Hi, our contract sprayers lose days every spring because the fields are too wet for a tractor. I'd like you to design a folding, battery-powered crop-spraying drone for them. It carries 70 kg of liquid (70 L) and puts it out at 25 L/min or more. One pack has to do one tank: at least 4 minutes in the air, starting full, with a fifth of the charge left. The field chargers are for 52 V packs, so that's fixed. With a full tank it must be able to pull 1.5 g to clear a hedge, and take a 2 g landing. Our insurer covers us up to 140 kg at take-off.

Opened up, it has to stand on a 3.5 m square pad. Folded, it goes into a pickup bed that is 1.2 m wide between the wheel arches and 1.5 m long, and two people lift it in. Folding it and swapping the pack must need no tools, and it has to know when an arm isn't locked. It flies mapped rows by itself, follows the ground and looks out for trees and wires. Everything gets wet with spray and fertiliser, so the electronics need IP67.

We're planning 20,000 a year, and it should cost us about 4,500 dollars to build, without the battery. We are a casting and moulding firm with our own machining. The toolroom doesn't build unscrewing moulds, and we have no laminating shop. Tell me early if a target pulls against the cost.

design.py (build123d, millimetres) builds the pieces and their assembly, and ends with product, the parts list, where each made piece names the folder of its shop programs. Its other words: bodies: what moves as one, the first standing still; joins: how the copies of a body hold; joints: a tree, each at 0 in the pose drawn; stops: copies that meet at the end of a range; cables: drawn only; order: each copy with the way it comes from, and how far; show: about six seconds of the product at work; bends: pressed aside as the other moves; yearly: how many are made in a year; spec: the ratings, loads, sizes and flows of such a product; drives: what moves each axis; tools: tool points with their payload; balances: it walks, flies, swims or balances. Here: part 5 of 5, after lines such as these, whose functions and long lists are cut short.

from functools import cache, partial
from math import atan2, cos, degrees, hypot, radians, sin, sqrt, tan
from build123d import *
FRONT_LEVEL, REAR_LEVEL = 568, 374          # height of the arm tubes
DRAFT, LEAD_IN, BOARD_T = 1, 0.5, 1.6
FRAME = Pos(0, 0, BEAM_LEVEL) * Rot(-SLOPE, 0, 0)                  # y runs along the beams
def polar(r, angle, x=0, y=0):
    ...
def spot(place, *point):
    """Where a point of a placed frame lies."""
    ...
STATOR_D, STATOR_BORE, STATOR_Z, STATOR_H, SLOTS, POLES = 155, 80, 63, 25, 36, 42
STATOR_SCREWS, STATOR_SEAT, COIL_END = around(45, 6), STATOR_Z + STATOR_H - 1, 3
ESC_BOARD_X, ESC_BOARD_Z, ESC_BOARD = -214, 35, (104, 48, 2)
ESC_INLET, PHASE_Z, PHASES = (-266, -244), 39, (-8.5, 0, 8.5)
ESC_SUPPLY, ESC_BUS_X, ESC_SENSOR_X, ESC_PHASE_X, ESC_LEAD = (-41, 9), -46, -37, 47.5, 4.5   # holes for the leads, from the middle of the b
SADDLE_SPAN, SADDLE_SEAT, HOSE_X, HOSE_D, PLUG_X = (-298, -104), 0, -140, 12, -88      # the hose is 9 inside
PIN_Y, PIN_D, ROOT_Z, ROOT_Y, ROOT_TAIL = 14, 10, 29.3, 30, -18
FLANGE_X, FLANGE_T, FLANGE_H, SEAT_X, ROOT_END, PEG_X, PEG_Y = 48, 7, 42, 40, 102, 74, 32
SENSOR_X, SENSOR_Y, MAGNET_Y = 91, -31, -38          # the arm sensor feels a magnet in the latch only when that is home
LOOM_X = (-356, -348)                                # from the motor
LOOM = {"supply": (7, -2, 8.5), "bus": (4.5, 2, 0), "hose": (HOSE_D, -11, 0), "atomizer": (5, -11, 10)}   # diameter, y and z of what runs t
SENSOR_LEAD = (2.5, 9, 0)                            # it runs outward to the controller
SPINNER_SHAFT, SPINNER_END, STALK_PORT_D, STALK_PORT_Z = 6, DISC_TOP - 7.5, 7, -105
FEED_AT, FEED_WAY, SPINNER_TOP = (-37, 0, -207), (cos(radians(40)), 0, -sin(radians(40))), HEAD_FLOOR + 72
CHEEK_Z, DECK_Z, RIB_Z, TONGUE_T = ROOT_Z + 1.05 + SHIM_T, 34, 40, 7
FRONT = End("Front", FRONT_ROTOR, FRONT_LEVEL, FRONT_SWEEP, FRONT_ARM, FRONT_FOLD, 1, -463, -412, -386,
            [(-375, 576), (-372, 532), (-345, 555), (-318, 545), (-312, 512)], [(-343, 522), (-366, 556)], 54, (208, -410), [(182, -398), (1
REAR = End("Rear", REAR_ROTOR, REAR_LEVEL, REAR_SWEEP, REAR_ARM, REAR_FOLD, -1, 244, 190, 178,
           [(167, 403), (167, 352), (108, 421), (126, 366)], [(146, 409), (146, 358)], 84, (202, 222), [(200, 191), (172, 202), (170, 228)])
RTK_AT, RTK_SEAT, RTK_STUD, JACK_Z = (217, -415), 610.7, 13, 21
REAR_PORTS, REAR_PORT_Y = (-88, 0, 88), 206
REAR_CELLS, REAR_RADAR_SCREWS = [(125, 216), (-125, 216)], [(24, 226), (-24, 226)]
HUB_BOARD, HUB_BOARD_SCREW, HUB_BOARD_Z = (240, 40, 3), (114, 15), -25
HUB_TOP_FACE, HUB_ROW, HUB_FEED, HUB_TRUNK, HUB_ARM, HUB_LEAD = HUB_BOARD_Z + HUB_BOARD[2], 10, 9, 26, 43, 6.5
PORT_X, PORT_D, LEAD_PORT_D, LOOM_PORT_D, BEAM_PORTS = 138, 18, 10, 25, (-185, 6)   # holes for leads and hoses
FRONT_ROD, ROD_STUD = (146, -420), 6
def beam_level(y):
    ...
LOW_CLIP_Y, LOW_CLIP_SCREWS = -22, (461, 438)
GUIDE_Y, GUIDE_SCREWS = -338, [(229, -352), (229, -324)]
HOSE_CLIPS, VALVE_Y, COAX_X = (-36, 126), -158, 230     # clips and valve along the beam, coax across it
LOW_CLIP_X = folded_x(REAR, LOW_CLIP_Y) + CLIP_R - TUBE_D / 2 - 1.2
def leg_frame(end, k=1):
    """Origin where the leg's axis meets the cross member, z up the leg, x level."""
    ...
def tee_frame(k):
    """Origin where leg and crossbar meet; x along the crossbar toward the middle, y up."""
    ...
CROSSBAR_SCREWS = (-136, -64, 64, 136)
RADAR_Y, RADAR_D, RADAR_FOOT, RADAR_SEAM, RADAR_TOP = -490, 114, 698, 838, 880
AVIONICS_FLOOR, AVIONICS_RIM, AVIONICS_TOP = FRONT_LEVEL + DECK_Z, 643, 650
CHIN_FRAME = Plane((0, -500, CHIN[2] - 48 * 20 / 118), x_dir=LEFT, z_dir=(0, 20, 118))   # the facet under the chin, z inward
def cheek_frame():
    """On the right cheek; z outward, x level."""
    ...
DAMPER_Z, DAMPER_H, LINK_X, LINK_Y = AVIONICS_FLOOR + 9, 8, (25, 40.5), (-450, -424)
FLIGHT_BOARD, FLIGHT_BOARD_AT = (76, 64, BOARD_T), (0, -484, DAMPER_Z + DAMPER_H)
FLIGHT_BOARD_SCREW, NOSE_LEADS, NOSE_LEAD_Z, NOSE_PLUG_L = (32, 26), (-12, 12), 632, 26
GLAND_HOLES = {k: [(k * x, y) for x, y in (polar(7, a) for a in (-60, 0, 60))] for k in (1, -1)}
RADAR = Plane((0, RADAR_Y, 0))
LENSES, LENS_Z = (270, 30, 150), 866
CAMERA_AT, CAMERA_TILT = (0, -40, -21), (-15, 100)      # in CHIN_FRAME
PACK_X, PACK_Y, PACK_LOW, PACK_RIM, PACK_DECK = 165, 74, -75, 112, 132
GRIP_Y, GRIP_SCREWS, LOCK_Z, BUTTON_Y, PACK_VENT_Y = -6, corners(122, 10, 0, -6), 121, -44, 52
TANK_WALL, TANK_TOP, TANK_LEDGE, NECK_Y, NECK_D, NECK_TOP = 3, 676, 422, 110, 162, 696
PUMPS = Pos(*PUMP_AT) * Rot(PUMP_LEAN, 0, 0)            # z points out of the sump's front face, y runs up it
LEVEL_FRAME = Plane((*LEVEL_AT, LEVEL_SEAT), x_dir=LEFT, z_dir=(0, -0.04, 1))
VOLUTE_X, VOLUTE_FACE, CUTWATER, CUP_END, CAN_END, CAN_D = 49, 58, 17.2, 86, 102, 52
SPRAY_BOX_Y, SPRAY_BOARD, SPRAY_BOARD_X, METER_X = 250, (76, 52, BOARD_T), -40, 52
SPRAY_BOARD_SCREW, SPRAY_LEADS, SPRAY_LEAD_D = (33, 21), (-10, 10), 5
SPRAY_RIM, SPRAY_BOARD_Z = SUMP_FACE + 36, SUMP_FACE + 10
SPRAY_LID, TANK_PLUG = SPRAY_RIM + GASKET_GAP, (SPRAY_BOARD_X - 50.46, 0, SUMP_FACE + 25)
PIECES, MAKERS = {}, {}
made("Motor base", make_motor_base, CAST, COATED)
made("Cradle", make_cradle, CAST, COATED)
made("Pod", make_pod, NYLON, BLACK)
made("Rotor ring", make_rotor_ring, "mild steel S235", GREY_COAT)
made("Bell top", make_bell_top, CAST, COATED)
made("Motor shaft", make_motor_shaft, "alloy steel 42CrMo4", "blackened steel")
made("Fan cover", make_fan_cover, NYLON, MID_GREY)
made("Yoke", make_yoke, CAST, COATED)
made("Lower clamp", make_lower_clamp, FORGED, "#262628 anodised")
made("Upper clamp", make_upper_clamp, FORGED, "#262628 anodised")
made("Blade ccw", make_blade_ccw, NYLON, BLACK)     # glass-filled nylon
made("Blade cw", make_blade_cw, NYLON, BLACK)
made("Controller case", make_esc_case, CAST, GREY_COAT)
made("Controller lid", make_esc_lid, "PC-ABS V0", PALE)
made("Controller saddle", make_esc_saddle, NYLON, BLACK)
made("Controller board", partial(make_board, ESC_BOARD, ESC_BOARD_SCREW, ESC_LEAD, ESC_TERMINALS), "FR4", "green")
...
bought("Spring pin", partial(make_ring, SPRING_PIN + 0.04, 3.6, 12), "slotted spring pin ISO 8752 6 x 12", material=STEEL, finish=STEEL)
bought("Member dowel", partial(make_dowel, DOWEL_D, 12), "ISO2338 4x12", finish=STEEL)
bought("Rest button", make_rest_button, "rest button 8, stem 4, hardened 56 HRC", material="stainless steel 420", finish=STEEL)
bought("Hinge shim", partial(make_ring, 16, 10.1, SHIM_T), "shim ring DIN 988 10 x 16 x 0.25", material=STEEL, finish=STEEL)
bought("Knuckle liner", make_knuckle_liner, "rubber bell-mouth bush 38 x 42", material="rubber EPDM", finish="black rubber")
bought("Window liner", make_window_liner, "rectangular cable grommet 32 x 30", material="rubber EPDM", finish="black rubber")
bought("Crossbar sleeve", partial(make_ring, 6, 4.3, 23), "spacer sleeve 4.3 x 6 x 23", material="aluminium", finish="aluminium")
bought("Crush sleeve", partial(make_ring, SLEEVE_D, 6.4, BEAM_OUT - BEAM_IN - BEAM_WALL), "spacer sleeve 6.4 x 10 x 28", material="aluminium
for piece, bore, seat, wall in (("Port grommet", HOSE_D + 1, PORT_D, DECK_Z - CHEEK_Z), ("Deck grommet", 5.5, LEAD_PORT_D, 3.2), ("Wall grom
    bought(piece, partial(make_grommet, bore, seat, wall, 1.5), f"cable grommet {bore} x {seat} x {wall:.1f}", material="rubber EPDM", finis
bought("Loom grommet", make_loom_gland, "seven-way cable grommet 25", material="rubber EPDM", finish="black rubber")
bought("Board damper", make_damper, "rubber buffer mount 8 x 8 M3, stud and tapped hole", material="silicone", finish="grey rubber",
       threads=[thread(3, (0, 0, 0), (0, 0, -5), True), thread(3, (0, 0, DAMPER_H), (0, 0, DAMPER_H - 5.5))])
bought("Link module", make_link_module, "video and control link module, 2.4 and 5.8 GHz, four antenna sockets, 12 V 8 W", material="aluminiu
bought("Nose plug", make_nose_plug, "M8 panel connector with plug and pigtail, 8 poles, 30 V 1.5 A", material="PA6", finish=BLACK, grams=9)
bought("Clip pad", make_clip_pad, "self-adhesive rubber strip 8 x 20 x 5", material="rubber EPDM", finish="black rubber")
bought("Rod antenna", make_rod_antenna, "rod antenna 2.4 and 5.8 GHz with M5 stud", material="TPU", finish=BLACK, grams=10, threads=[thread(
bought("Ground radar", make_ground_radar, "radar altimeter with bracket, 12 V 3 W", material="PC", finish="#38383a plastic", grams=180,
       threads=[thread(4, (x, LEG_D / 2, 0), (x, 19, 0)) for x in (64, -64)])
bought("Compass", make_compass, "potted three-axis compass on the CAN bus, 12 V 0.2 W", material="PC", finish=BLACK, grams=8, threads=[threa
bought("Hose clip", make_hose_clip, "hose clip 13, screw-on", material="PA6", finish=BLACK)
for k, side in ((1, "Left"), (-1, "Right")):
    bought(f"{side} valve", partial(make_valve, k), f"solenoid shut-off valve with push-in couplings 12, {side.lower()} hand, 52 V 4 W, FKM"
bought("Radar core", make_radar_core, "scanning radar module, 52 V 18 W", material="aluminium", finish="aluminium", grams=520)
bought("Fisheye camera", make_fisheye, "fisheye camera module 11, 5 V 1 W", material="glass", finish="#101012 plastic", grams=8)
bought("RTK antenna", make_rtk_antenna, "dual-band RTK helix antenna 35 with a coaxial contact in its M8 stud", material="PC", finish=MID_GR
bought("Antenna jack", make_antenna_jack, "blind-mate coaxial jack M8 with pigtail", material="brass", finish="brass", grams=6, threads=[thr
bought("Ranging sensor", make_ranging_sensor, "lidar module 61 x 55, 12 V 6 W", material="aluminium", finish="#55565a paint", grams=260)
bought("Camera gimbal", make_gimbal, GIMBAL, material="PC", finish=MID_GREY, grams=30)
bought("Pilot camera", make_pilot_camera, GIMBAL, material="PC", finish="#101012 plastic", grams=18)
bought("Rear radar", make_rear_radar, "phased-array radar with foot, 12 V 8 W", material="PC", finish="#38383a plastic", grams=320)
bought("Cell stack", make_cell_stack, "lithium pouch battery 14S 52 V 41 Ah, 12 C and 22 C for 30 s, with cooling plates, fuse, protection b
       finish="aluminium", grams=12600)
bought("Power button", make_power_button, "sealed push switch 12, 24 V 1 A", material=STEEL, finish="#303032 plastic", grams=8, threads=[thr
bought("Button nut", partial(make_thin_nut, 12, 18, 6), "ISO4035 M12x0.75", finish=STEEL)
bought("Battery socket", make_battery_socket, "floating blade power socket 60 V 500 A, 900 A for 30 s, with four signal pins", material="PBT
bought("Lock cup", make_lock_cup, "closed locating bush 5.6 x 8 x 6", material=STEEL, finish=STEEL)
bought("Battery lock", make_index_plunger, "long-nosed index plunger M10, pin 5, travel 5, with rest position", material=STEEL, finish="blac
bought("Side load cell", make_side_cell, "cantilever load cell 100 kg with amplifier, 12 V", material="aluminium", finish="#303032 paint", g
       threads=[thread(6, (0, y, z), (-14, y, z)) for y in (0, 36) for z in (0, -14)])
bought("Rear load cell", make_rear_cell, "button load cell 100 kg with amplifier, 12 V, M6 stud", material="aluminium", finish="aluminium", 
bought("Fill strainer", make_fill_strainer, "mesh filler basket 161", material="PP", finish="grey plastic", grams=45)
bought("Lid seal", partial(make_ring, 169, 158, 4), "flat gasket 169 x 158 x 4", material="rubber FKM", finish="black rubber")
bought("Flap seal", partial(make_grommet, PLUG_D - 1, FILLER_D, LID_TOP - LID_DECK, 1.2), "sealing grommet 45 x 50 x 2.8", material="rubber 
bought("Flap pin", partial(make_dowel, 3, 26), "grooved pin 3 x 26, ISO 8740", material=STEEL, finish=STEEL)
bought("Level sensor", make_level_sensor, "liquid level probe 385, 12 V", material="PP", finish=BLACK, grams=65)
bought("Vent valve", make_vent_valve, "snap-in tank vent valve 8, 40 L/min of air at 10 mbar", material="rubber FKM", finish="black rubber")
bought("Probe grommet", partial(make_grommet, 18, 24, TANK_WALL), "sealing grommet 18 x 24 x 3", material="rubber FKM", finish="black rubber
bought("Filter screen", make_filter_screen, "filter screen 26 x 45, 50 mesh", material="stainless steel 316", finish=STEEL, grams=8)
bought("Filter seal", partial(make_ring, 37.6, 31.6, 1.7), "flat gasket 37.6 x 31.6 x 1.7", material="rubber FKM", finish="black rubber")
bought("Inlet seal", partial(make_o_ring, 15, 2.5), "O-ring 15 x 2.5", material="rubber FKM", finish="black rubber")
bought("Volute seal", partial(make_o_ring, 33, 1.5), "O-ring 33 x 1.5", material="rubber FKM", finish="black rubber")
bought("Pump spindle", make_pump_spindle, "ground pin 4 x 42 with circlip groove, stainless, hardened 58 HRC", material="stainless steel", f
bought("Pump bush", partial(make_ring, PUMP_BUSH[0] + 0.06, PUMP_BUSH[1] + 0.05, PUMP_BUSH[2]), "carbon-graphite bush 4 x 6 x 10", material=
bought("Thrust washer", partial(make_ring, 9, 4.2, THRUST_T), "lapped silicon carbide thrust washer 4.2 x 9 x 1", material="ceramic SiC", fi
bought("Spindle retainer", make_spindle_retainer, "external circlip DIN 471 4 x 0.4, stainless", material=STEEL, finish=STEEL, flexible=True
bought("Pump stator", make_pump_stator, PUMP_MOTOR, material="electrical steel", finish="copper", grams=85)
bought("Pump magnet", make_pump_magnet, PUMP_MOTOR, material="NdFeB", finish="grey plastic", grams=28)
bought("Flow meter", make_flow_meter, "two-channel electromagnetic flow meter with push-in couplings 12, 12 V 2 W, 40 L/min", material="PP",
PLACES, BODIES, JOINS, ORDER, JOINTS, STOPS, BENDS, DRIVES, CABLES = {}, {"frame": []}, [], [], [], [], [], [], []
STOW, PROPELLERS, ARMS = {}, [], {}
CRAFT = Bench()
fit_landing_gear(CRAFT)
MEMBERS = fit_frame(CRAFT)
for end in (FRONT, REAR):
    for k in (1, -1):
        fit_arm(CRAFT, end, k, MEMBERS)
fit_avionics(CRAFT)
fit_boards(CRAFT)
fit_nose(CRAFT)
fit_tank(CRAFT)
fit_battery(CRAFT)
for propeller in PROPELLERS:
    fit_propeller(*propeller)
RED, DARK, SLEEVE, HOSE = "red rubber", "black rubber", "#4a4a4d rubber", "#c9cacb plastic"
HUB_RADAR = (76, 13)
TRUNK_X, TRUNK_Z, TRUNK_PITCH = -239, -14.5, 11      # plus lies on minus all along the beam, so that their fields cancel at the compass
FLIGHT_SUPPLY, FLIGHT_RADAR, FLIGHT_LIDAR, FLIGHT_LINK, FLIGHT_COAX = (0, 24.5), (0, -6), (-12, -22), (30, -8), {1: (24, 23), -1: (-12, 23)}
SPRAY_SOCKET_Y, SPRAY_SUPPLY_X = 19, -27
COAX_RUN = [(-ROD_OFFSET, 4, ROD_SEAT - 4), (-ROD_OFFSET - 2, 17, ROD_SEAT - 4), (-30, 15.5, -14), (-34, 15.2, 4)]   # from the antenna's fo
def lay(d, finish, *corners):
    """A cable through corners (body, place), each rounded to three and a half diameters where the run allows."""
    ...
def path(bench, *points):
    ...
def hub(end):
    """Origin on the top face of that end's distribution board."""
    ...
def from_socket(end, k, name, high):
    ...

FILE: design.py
def wire_arm(end, k):
    seat, arm, motor, hand = ARMS[end, k]
    board = hub(end)

    def hinge(name, phase, s=1):
        """From the cross member through the knuckle, beside the hinge pin, and on to the clamp. Three open turns in the tube give the length that folding takes."""
        y, z = LOOM[name][1], s * LOOM[name][2]
        first, last = SEAT_X + 26, end.arm + LOOM_X[0] - 42
        turns = [(first + (last - first) * n / 12, *polar(20.5, phase + 90 * n)) for n in range(13)]
        inside = [(ROOT_TAIL + 4, y, z), (SEAT_X - 10, y, z), *turns, (end.arm + LOOM_X[0] - 14, y, z), (end.arm + LOOM_X[1] + 12, y, z)]
        return [board.point(k * 165, end.way * (y + 10), z - HUB_TOP_FACE), seat.point(-54, hand * y, z), *path(arm, *((u, hand * v, w) for u, v, w in inside))]

    def inlet(x, y):
        return path(motor, (-310, y * 0.8, -8), (ESC_BOARD_X + x, y, -8), (ESC_BOARD_X + x, y, ESC_BOARD_Z))

    for s, finish in ((1, RED), (-1, DARK)):
        lay(7, finish, *path(board, (k * HUB_ARM, s * HUB_ROW, 0), (k * HUB_ARM, s * HUB_ROW, 32 + 4 * s)), *hinge("supply", 72 * s, s), *inlet(ESC_SUPPLY[0], s * ESC_SUPPLY[1]))
    lay(4.5, SLEEVE, *from_socket(end, k, "arm", 28), *hinge("bus", 0), *inlet(ESC_BUS_X, 0))
    d, y, _ = SENSOR_LEAD
    lay(d, SLEEVE, *path(arm, (SENSOR_X, hand * (SENSOR_Y + 7), 0), (SENSOR_X, 0, 0), *((end.arm + x, hand * y, 0) for x in (LOOM_X[0] - 14, LOOM_X[1] + 12))), *inlet(ESC_SENSOR_X, 0))
    for y in PHASES:
        lay(6, DARK, *path(motor, (ESC_BOARD_X + ESC_PHASE_X, y, PHASE_Z), (-78, y, PHASE_Z), (-64, y, STATOR_Z - COIL_END)))
    if end is REAR:
        nipple = [tuple(Vector(FEED_AT) - Vector(FEED_WAY) * n) for n in (62, 1.5)]
        under = path(CRAFT.on(FRAME), (k * 251, VALVE_Y + 30, -49), (k * 251, 156, -49))
        lay(HOSE_D, HOSE, *under, *path(board, (k * 200, -52, -52), (k * (PORT_X - 1.5), 0, -58), (k * (PORT_X - 1.5), 0, 25)), *hinge("hose", 205)[1:],
            *path(motor, (-230, 0, -12), (HOSE_X - 4, 0, 8), (HOSE_X + 2, 0, -70), (-120, 0, -124), *nipple))
        lay(5, SLEEVE, *from_socket(end, k, "outlet", 40), *hinge("atomizer", 130), *path(motor, (-260, -hand * 17, -4), (PLUG_X, 0, 8), (PLUG_X, 0, -22)))
        lay(5, HOSE, *path(motor, (PLUG_X, 0, -70), (PLUG_X, 0, STALK_PORT_Z), (0, 0, STALK_PORT_Z), (0, 0, SPINNER_TOP)))


def wire_frame():
    front, rear, beams, bay = hub(FRONT), hub(REAR), CRAFT.on(FRAME), CRAFT.on(FRAME * Pos(0, GUIDE_Y, 0))
    flight = CRAFT.on(Pos(*FLIGHT_BOARD_AT) * Pos(0, 0, BOARD_T))

    def beam(x, z):
        """Through the beam, under the screws that stand in it."""
        return path(beams, (x, -345, z), (x, 110, z))

    for s, finish in ((1, RED), (-1, DARK)):
        up, arch = s * TRUNK_PITCH / 2, [(s * HUB_TRUNK, s * HUB_ROW, z) for z in (0, 41 + 2 * s)]
        lay(10, finish, *path(front, *arch, (-150, -2, 27 + up), (TRUNK_X, 7, 35 + up)), beams.point(TRUNK_X, -398, 11 + up), *beam(TRUNK_X, TRUNK_Z + up),
            *path(rear, (TRUNK_X, -11, 32 + up), (-150, -16, 30 + up), *arch[::-1]))
    for k in (1, -1):
        for s, x, finish in ((1, HUB_FEED, RED), (-1, 22, DARK)):
            y = FRONT.middle + s * HUB_ROW
            lay(11, finish, bay.point(k * x, -15, -96), CRAFT.point(k * HUB_FEED, y, beam_level(y) - 101), front.point(k * HUB_FEED, s * HUB_ROW, -HUB_BOARD[2]))
        mouth = lambda x, z: [front.point(k * 170, 15, z), front.point(k * x, 26, z), beams.point(k * x, -384, 3)]
        if k > 0:
            lay(4, SLEEVE, *from_socket(FRONT, k, "bus", 20), *mouth(231, 15), *beam(231, 1), *path(rear, (231, -16, 20), (170, -14, 18)), *from_socket(REAR, k, "bus", 20)[::-1])
        port = lambda z, x: path(beams, (k * 231, BEAM_PORTS[0], z), (k * x, BEAM_PORTS[0], z))
        lay(3, SLEEVE, *from_socket(FRONT, k, "cell", 40), *mouth(227, 12), *port(-2.6, 210), beams.point(k * 210, -157, -4))
        lay(2.5, SLEEVE, *from_socket(FRONT, k, "valve", 44), *mouth(229, 9), *port(-5.6, 208), *path(beams, (k * 208, -204, -44), (k * 244, VALVE_Y - 80, -74), (k * 262, VALVE_Y - 92, -72), (k * 262, VALVE_Y - 92, -58)))
        x, y = REAR_CELLS[0]
        lay(3, SLEEVE, *from_socket(REAR, k, "cell", 24), *path(rear, (k * 62, 6, 24), (k * 62, -11, 40)), *path(CRAFT, (k * REAR_PORTS[2], REAR_PORT_Y, 391), (k * REAR_PORTS[2], REAR_PORT_Y, 420), (k * (x - 15), y, 414)))

        def through_gland(n, high):
            x, y = GLAND_HOLES[k][n]
            return [front.point(x, y, 44), CRAFT.point(x, FRONT.middle + y, high)]

        def to_link(n):
            z = AVIONICS_FLOOR + (16 if k > 0 else 25)
            return [*through_gland(n, z), CRAFT.point(LINK_X[0], FRONT.middle + GLAND_HOLES[k][n][1], z)]

        x, y = RTK_AT
        lay(2, DARK, *path(CRAFT, (k * x, y, FRONT_LEVEL + JACK_Z - 3), (k * x, y, 576), (k * 150, -424, 592)), *through_gland(0, 636), flight.point(*FLIGHT_COAX[k], 14), flight.point(*FLIGHT_COAX[k], 1.2))
        x, y = FRONT_ROD
        lay(2, DARK, *path(CRAFT, (k * x, y, FRONT_LEVEL - DECK_Z + ROD_STUD), (k * x, y, 588)), *to_link(1))
        lay(2, DARK, *path(CRAFT, *((k * (LOW_CLIP_X + x), LOW_CLIP_Y + y, REAR_LEVEL + z) for x, y, z in COAX_RUN)), *path(beams, (k * 262, BEAM_PORTS[1], -40.5), (k * COAX_X, BEAM_PORTS[1], -41), (k * (COAX_X - 1), BEAM_PORTS[1], -6)),
            *mouth(225, 20)[::-1], *to_link(2))

    lay(4, SLEEVE, bay.point(0, -15, -96), CRAFT.point(0, FRONT.middle, beam_level(FRONT.middle) - 101), front.point(0, 0, -HUB_BOARD[2] - 4))
    lay(5, SLEEVE, *from_socket(FRONT, 1, "outlet", 30), front.point(0, 0, 32), flight.point(0, FRONT.middle - FLIGHT_BOARD_AT[1], 4), flight.point(*FLIGHT_SUPPLY, 4))
    lay(5, SLEEVE, flight.point(*FLIGHT_RADAR, 7), CRAFT.point(0, RADAR_Y, RADAR_FOOT))
    lay(4, SLEEVE, *path(flight, (*FLIGHT_LINK, 4), (*FLIGHT_LINK, 15)), CRAFT.point(36, LINK_Y[0], AVIONICS_FLOOR + 30))
    for a in LENSES:      # each is coiled, and long enough to be plugged with the radome held above the core
        coil = [(*polar(30, a + 60 * n), RADAR_SEAM + 3 * n + 2) for n in range(1, 7)]
        lay(2, DARK, *path(CRAFT.on(RADAR), (*polar(8, a), RADAR_SEAM - 6), (*polar(8, a), RADAR_SEAM + 3), *coil, (*polar(40.4, a), LENS_Z)))
    lidar, camera = NOSE_LEADS
    lay(3, SLEEVE, *path(flight, (*FLIGHT_LIDAR, 4), (*FLIGHT_LIDAR, NOSE_LEAD_Z - FLIGHT_BOARD_AT[2])), CRAFT.point(lidar, -517, NOSE_LEAD_Z))
    lay(3, SLEEVE, *path(CRAFT, (camera, -517, NOSE_LEAD_Z), (camera, -490, NOSE_LEAD_Z), (29, -468, NOSE_LEAD_Z), (29, LINK_Y[0], NOSE_LEAD_Z)))
    loops = ([*path(CRAFT, (lidar, -560, 545), (-30, -500, 530), (-45, -490, 585)), *path(CRAFT.on(cheek_frame()), (16, 0, -22), (16, 0, 16))],
             [*path(CRAFT, (camera, -560, 560), (45, -520, 535), (45, -482, 585), (0, -492, 580)), *path(CRAFT.on(CHIN_FRAME), (0, 10, 20), (0, 10, -11), (0, -25, -9))])
    for x, loop in zip(NOSE_LEADS, loops):
        lay(3.5, SLEEVE, *path(CRAFT, (x, -521.9 - NOSE_PLUG_L, NOSE_LEAD_Z), (x, -562, NOSE_LEAD_Z)), *loop)
    leg, tee = leg_frame(FRONT, -1), tee_frame(-1).origin
    lay(3.5, DARK, *path(front, (*HUB_RADAR, 4), (*HUB_RADAR, 18), (-PORT_X, 4, 22), (-PORT_X, 0, -16)), *path(CRAFT, (-133, -410, 520), (-174, -410, 516), (-188, -400, 462), tuple(leg.origin - leg.z_dir * 110 + Vector(0, 16, 0)),
        (tee.X + 6, tee.Y + 28, tee.Z + 20), (-170, tee.Y + 16, tee.Z + 9), (-72, tee.Y + 16, tee.Z + 4)))
    lay(3, DARK, *path(CRAFT, (72, tee.Y + 15.5, tee.Z), (CROSSBAR_SCREWS[-1] - 13, tee.Y + 15.5, tee.Z)))
    lay(4, SLEEVE, *path(rear, (*HUB_RADAR, 4), (*HUB_RADAR, 24), (0, -9, 34)), *path(CRAFT, (0, REAR_PORT_Y, 416), (0, 248, 416)))
    lay(3, DARK, *path(bay, (0, BUTTON_Y, PACK_DECK + 8), (0, BUTTON_Y, PACK_DECK - 12)))


def wire_tank():
    pumps, beams, level_probe = CRAFT.on(PUMPS), CRAFT.on(FRAME), CRAFT.on(LEVEL_FRAME)
    z, port = SPRAY_RIM - 5, SPRAY_BOARD_Z + 12

    def from_box(n, s, reach):
        run = ((SPRAY_SOCKET_Y, SPRAY_BOARD_Z + 6), (SPRAY_SOCKET_Y, z), (reach, z))
        return path(pumps, *((SPRAY_BOARD_X + SPRAY_LEADS[n], SPRAY_BOX_Y + s * y, high) for y, high in run))

    for k, n in ((1, 1), (-1, 0)):
        channel = METER_X + 14 * k
        lay(HOSE_D, HOSE, *path(pumps, (k * VOLUTE_X, 26, 0), (k * VOLUTE_X, 70, 0), (channel, 180, port), (channel, SPRAY_BOX_Y - 32, port)))
        lay(HOSE_D, HOSE, *path(pumps, (channel, SPRAY_BOX_Y + 32, port), (channel, SPRAY_BOX_Y + 70, port + 8)), *path(beams, (k * 150, -262, -92), (k * 192, VALVE_Y - 92, -49), (k * 235, VALVE_Y - 92, -49)))
        lay(SPRAY_LEAD_D, HOSE, *from_box(n, -1, 52), *path(pumps, (k * 84, 90, -30), (k * 122, 24, -14), (k * 122, 8, -8 * k), (k * (CAN_END - 17), 8, -8 * k)))
    lay(SPRAY_LEAD_D, SLEEVE, *from_box(1, 1, 54), *path(pumps, (18, SPRAY_BOX_Y + 54, z), (14, SPRAY_BOX_Y + 8, z), (METER_X - 24, SPRAY_BOX_Y - 4, z)))
    lay(SPRAY_LEAD_D, DARK, *from_box(0, 1, 62), *path(beams, (-20, -260, -70), (0, -260, 132)), *path(level_probe, (0, -50, 12), (0, -32, 12)))
    x, _, z = TANK_PLUG
    lay(5, SLEEVE, *path(pumps, (x + 7, SPRAY_BOX_Y, z), (SPRAY_BOARD_X + SPRAY_SUPPLY_X - 5, SPRAY_BOX_Y, z - 6)))
    lay(5, SLEEVE, *from_socket(FRONT, -1, "outlet", 30), *path(hub(FRONT), (-PORT_X + 2, 0, 30), (-PORT_X + 2, 0, -26)), *path(CRAFT, (-38, -434, 506), (-36, -432, 464)),
        beams.point(-120, -340, -116), *path(pumps, (x - 72, SPRAY_BOX_Y + 12, z + 40), (x - 72, SPRAY_BOX_Y, z), (x - 44, SPRAY_BOX_Y, z)))


for end, k in ARMS:
    wire_arm(end, k)
wire_frame()
wire_tank()

def copies(piece):
    shape = MAKERS[piece]()
    return [place * shape for place in PLACES[piece]]


if __name__ == "__main__":
    assembly = Compound(children=[
        *copies("Motor base"),  # Motor base
        *copies("Cradle"),  # Cradle
        *copies("Pod"),  # Pod
        *copies("Rotor ring"),  # Rotor ring
        *copies("Bell top"),  # Bell top
        *copies("Motor shaft"),  # Motor shaft
        *copies("Fan cover"),  # Fan cover
        *copies("Yoke"),  # Yoke
        *copies("Lower clamp"),  # Lower clamp
        *copies("Upper clamp"),  # Upper clamp
        *copies("Blade ccw"),  # Blade ccw
        *copies("Blade cw"),  # Blade cw
        *copies("Controller case"),  # Controller case
        *copies("Controller lid"),  # Controller lid
        *copies("Controller saddle"),  # Controller saddle
        *copies("Controller board"),  # Controller board
        *copies("Lead tray"),  # Lead tray
        *copies("Arm root"),  # Arm root
        *copies("Collar"),  # Collar
        *copies("Latch"),  # Latch
        *copies("Stalk plate"),  # Stalk plate
        *copies("Stalk"),  # Stalk
        *copies("Atomizer head"),  # Atomizer head
        *copies("Spray disc"),  # Spray disc
        *copies("Front upper member"),  # Front upper member
        *copies("Front lower member"),  # Front lower member
        *copies("Front board tray"),  # Front board tray
        *copies("Front arm tube"),  # Front arm tube
        *copies("Rear upper member"),  # Rear upper member
        *copies("Rear lower member"),  # Rear lower member
        *copies("Rear board tray"),  # Rear board tray
        *copies("Rear arm tube"),  # Rear arm tube
        *copies("Left beam"),  # Left beam
        *copies("Left leg"),  # Left leg
        *copies("Left front socket"),  # Left front socket
        *copies("Left rear socket"),  # Left rear socket
        *copies("Right beam"),  # Right beam
        *copies("Right leg"),  # Right leg
        *copies("Right front socket"),  # Right front socket
        *copies("Right rear socket"),  # Right rear socket
        *copies("Left handle"),  # Left handle
        *copies("Right handle"),  # Right handle
        *copies("High clip"),  # High clip
        *copies("Low clip"),  # Low clip
        *copies("Tee shell A"),  # Tee shell A
        *copies("Tee shell B"),  # Tee shell B
        *copies("Crossbar"),  # Crossbar
        *copies("Shoe"),  # Shoe
        *copies("Distribution board"),  # Distribution board
        *copies("Nose cover"),  # Nose cover
        *copies("Avionics case"),  # Avionics case
        *copies("Avionics lid"),  # Avionics lid
        *copies("Flight board"),  # Flight board
        *copies("Radar collar"),  # Radar collar
        *copies("Radome"),  # Radome
        *copies("Radar cap"),  # Radar cap
        *copies("Antenna mast"),  # Antenna mast
        *copies("Sensor hood"),  # Sensor hood
        *copies("Chin pod"),  # Chin pod
        *copies("Battery case"),  # Battery case
        *copies("Battery top"),  # Battery top
        *copies("Battery grip"),  # Battery grip
        *copies("Battery tray"),  # Battery tray
        *copies("Battery guide"),  # Battery guide
        *copies("Tank"),  # Tank
        *copies("Neck ring"),  # Neck ring
        *copies("Tank lid"),  # Tank lid
        *copies("Filler flap"),  # Filler flap
        *copies("Left seat"),  # Left seat
        *copies("Right seat"),  # Right seat
        *copies("Rear seat"),  # Rear seat
        *copies("Tank wedge"),  # Tank wedge
        *copies("Pump plate"),  # Pump plate
        *copies("Filter tee"),  # Filter tee
        *copies("Filter cap"),  # Filter cap
        *copies("Union nut"),  # Union nut
        *copies("Volute"),  # Volute
        *copies("Pump cup"),  # Pump cup
        *copies("Impeller"),  # Impeller
        *copies("Pump can"),  # Pump can
        *copies("Pump bracket"),  # Pump bracket
        *copies("Spray box"),  # Spray box
        *copies("Spray box lid"),  # Spray box lid
        *copies("Spray board"),  # Spray board
        *copies("Stator"),  # Stator
        *copies("Magnet ring"),  # Magnet ring
        *copies("Bearing inner ring"),  # Bearing inner ring
        *copies("Bearing outer ring"),  # Bearing outer ring
        *copies("Inner spacer"),  # Inner spacer
        *copies("Outer spacer"),  # Outer spacer
        *copies("Circlip"),  # Circlip
        *copies("Shaft washer"),  # Shaft washer
        *copies("Teeter buffer"),  # Teeter buffer
        *copies("Teeter bush"),  # Teeter bush
        *copies("Teeter pin"),  # Teeter pin
        *copies("Blade washer"),  # Blade washer
        *copies("Blade spring"),  # Blade spring
        *copies("Hinge pin"),  # Hinge pin
        *copies("Hinge bush"),  # Hinge bush
        *copies("Keeper pin"),  # Keeper pin
        *copies("Latch pin"),  # Latch pin
        *copies("Ball stud"),  # Ball stud
        *copies("Catch ring"),  # Catch ring
        *copies("Arm sensor"),  # Arm sensor
        *copies("Arm magnet"),  # Arm magnet
        *copies("Phase grommet"),  # Phase grommet
        *copies("Loom clamp"),  # Loom clamp
        *copies("Feed grommet"),  # Feed grommet
        *copies("Box grommet"),  # Box grommet
        *copies("Inlet grommet"),  # Inlet grommet
        *copies("Controller gasket"),  # Controller gasket
        *copies("Avionics gasket"),  # Avionics gasket
        *copies("Battery gasket"),  # Battery gasket
        *copies("Box gasket"),  # Box gasket
        *copies("Vent membrane"),  # Vent membrane
        *copies("Thermal pad"),  # Thermal pad
        *copies("Atomizer motor"),  # Atomizer motor
        *copies("Atomizer shaft"),  # Atomizer shaft
        *copies("Atomizer seal"),  # Atomizer seal
        *copies("Stalk washer"),  # Stalk washer
        *copies("Hose clamp"),  # Hose clamp
        *copies("Feed pipe"),  # Feed pipe
        *copies("Atomizer plug"),  # Atomizer plug
        *copies("Tank plug"),  # Tank plug
        *copies("Plug nut"),  # Plug nut
        *copies("Rivet nut M5"),  # Rivet nut M5
        *copies("Clinch nut M8"),  # Clinch nut M8
        *copies("Spring pin"),  # Spring pin
        *copies("Member dowel"),  # Member dowel
        *copies("Rest button"),  # Rest button
        *copies("Hinge shim"),  # Hinge shim
        *copies("Knuckle liner"),  # Knuckle liner
        *copies("Window liner"),  # Window liner
        *copies("Crossbar sleeve"),  # Crossbar sleeve
        *copies("Crush sleeve"),  # Crush sleeve
        *copies("Port grommet"),  # Port grommet
        *copies("Deck grommet"),  # Deck grommet
        *copies("Wall grommet"),  # Wall grommet
        *copies("Stalk grommet"),  # Stalk grommet
        *copies("Loom grommet"),  # Loom grommet
        *copies("Board damper"),  # Board damper
        *copies("Link module"),  # Link module
        *copies("Nose plug"),  # Nose plug
        *copies("Clip pad"),  # Clip pad
        *copies("Rod antenna"),  # Rod antenna
        *copies("Ground radar"),  # Ground radar
        *copies("Compass"),  # Compass
        *copies("Hose clip"),  # Hose clip
        *copies("Left valve"),  # Left valve
        *copies("Right valve"),  # Right valve
        *copies("Radar core"),  # Radar core
        *copies("Fisheye camera"),  # Fisheye camera
        *copies("RTK antenna"),  # RTK antenna
        *copies("Antenna jack"),  # Antenna jack
        *copies("Ranging sensor"),  # Ranging sensor
        *copies("Camera gimbal"),  # Camera gimbal
        *copies("Pilot camera"),  # Pilot camera
        *copies("Rear radar"),  # Rear radar
        *copies("Cell stack"),  # Cell stack
        *copies("Power button"),  # Power button
        *copies("Button nut"),  # Button nut
        *copies("Battery socket"),  # Battery socket
        *copies("Lock cup"),  # Lock cup
        *copies("Battery lock"),  # Battery lock
        *copies("Side load cell"),  # Side load cell
        *copies("Rear load cell"),  # Rear load cell
        *copies("Fill strainer"),  # Fill strainer
        *copies("Lid seal"),  # Lid seal
        *copies("Flap seal"),  # Flap seal
        *copies("Flap pin"),  # Flap pin
        *copies("Level sensor"),  # Level sensor
        *copies("Vent valve"),  # Vent valve
        *copies("Probe grommet"),  # Probe grommet
        *copies("Filter screen"),  # Filter screen
        *copies("Filter seal"),  # Filter seal
        *copies("Inlet seal"),  # Inlet seal
        *copies("Volute seal"),  # Volute seal
        *copies("Pump spindle"),  # Pump spindle
        *copies("Pump bush"),  # Pump bush
        *copies("Thrust washer"),  # Thrust washer
        *copies("Spindle retainer"),  # Spindle retainer
        *copies("Pump stator"),  # Pump stator
        *copies("Pump magnet"),  # Pump magnet
        *copies("Flow meter"),  # Flow meter
        *copies("Button screw M4x16"),  # Button screw M4x16
        *copies("Lock nut M4"),  # Lock nut M4
        *copies("Cap screw M4x16"),  # Cap screw M4x16
        *copies("Button screw M4x40"),  # Button screw M4x40
        *copies("Cap screw M5x45"),  # Cap screw M5x45
        *copies("Lock nut M5"),  # Lock nut M5
        *copies("Button screw M4x30"),  # Button screw M4x30
        *copies("Cap screw M6x20"),  # Cap screw M6x20
        *copies("Cap screw M5x20"),  # Cap screw M5x20
        *copies("Cap screw M8x16"),  # Cap screw M8x16
        *copies("Button screw M5x12"),  # Button screw M5x12
        *copies("Button screw M6x45"),  # Button screw M6x45
        *copies("Tapping screw 4.8x16"),  # Tapping screw 4.8x16
        *copies("Button screw M5x10"),  # Button screw M5x10
        *copies("Tapping screw 4.2x13"),  # Tapping screw 4.2x13
        *copies("Cap screw M4x12"),  # Cap screw M4x12
        *copies("Set screw M6x8"),  # Set screw M6x8
        *copies("Button screw M5x8"),  # Button screw M5x8
        *copies("Button screw M3x16"),  # Button screw M3x16
        *copies("Lock nut M3"),  # Lock nut M3
        *copies("Cap screw M3x6"),  # Cap screw M3x6
        *copies("Button screw M3x8"),  # Button screw M3x8
        *copies("Cap screw M4x30"),  # Cap screw M4x30
        *copies("Cap screw M5x12"),  # Cap screw M5x12
        *copies("Lock nut M8"),  # Lock nut M8
        *copies("Lock nut M6"),  # Lock nut M6
        *copies("Cap screw M3x12"),  # Cap screw M3x12
        *copies("Cap screw M6x16"),  # Cap screw M6x16
        *copies("Cap screw M3x8"),  # Cap screw M3x8
        *copies("Cap screw M4x10"),  # Cap screw M4x10
        *copies("Button screw M3x10"),  # Button screw M3x10
        *copies("Tapping screw 2.9x9.5"),  # Tapping screw 2.9x9.5
        *copies("Button screw M4x10"),  # Button screw M4x10
        *copies("Tapping screw 3.5x13"),  # Tapping screw 3.5x13
        *copies("Tapping screw 2.9x19"),  # Tapping screw 2.9x19
        *copies("Tapping screw 4.2x16"),  # Tapping screw 4.2x16
        *copies("Cap screw M8x20"),  # Cap screw M8x20
    ])


def running(turns):
    """Rotors, atomizers and pumps after so many turns of the rotors; neighbours turn against each other."""
    return {**{f"{tag} rotor": 360 * turns * hand for _, tag, hand, *_ in PROPELLERS}, **{f"rear {side} atomizer": -1080 * turns for side in ("left", "right")},
            **{f"{side} pump": -720 * turns for side in ("left", "right")}}


def stowed(turns):
    moves = {joint: value for stow in STOW.values() for joint, value in stow.items()}
    return {joint: value + running(turns).get(joint, 0) for joint, value in moves.items()}


FOLDS = {f"{end.name.lower()} {side} fold": end.fold for end in (FRONT, REAR) for side in ("left", "right")}

product = {
    "name": "Folding four-rotor crop sprayer",
    "yearly": 20000,
    "pieces": PIECES,
    "bodies": BODIES,
    "joins": JOINS,
    "joints": JOINTS,
    "stops": STOPS,
    "bends": BENDS,
    "drives": DRIVES,
    "tools": [{"on": "Tank-1", "at": [0, 35, 467], "payload_kg": 70}],    # the rated load: the tank's 70 L of spray, at their centre
    "balances": True,
    "cables": CABLES,
    "order": ORDER,
    "show": [{"move": {**running(4), "camera tilt": CAMERA_TILT[1]}, "seconds": 3, "steady": True},
             {"move": {**stowed(4), "camera tilt": 0}, "seconds": 1.2},
             {"move": {**FOLDS, "filler flap": 110}, "seconds": 1.8}],
    "spec": {"grams": 52000, "volts": 52,
             "ip": 67,                       # of the controllers, avionics case, spray box and battery, by their gaskets; all boards are varnished, and the frame only sheds spray
             "loads": [{"in": "Tank-1", "bar": 0.06}, {"in": "Volute-1", "bar": 2}],    # the tank is vented, and bears only the head of its liquid
             "flows": [{"of": "water", "bar": 0.06, "in": [0, NECK_Y, 480], "out": spot(PUMPS, k * VOLUTE_X, 37, 0), "bore": 6} for k in (1, -1)]},
}
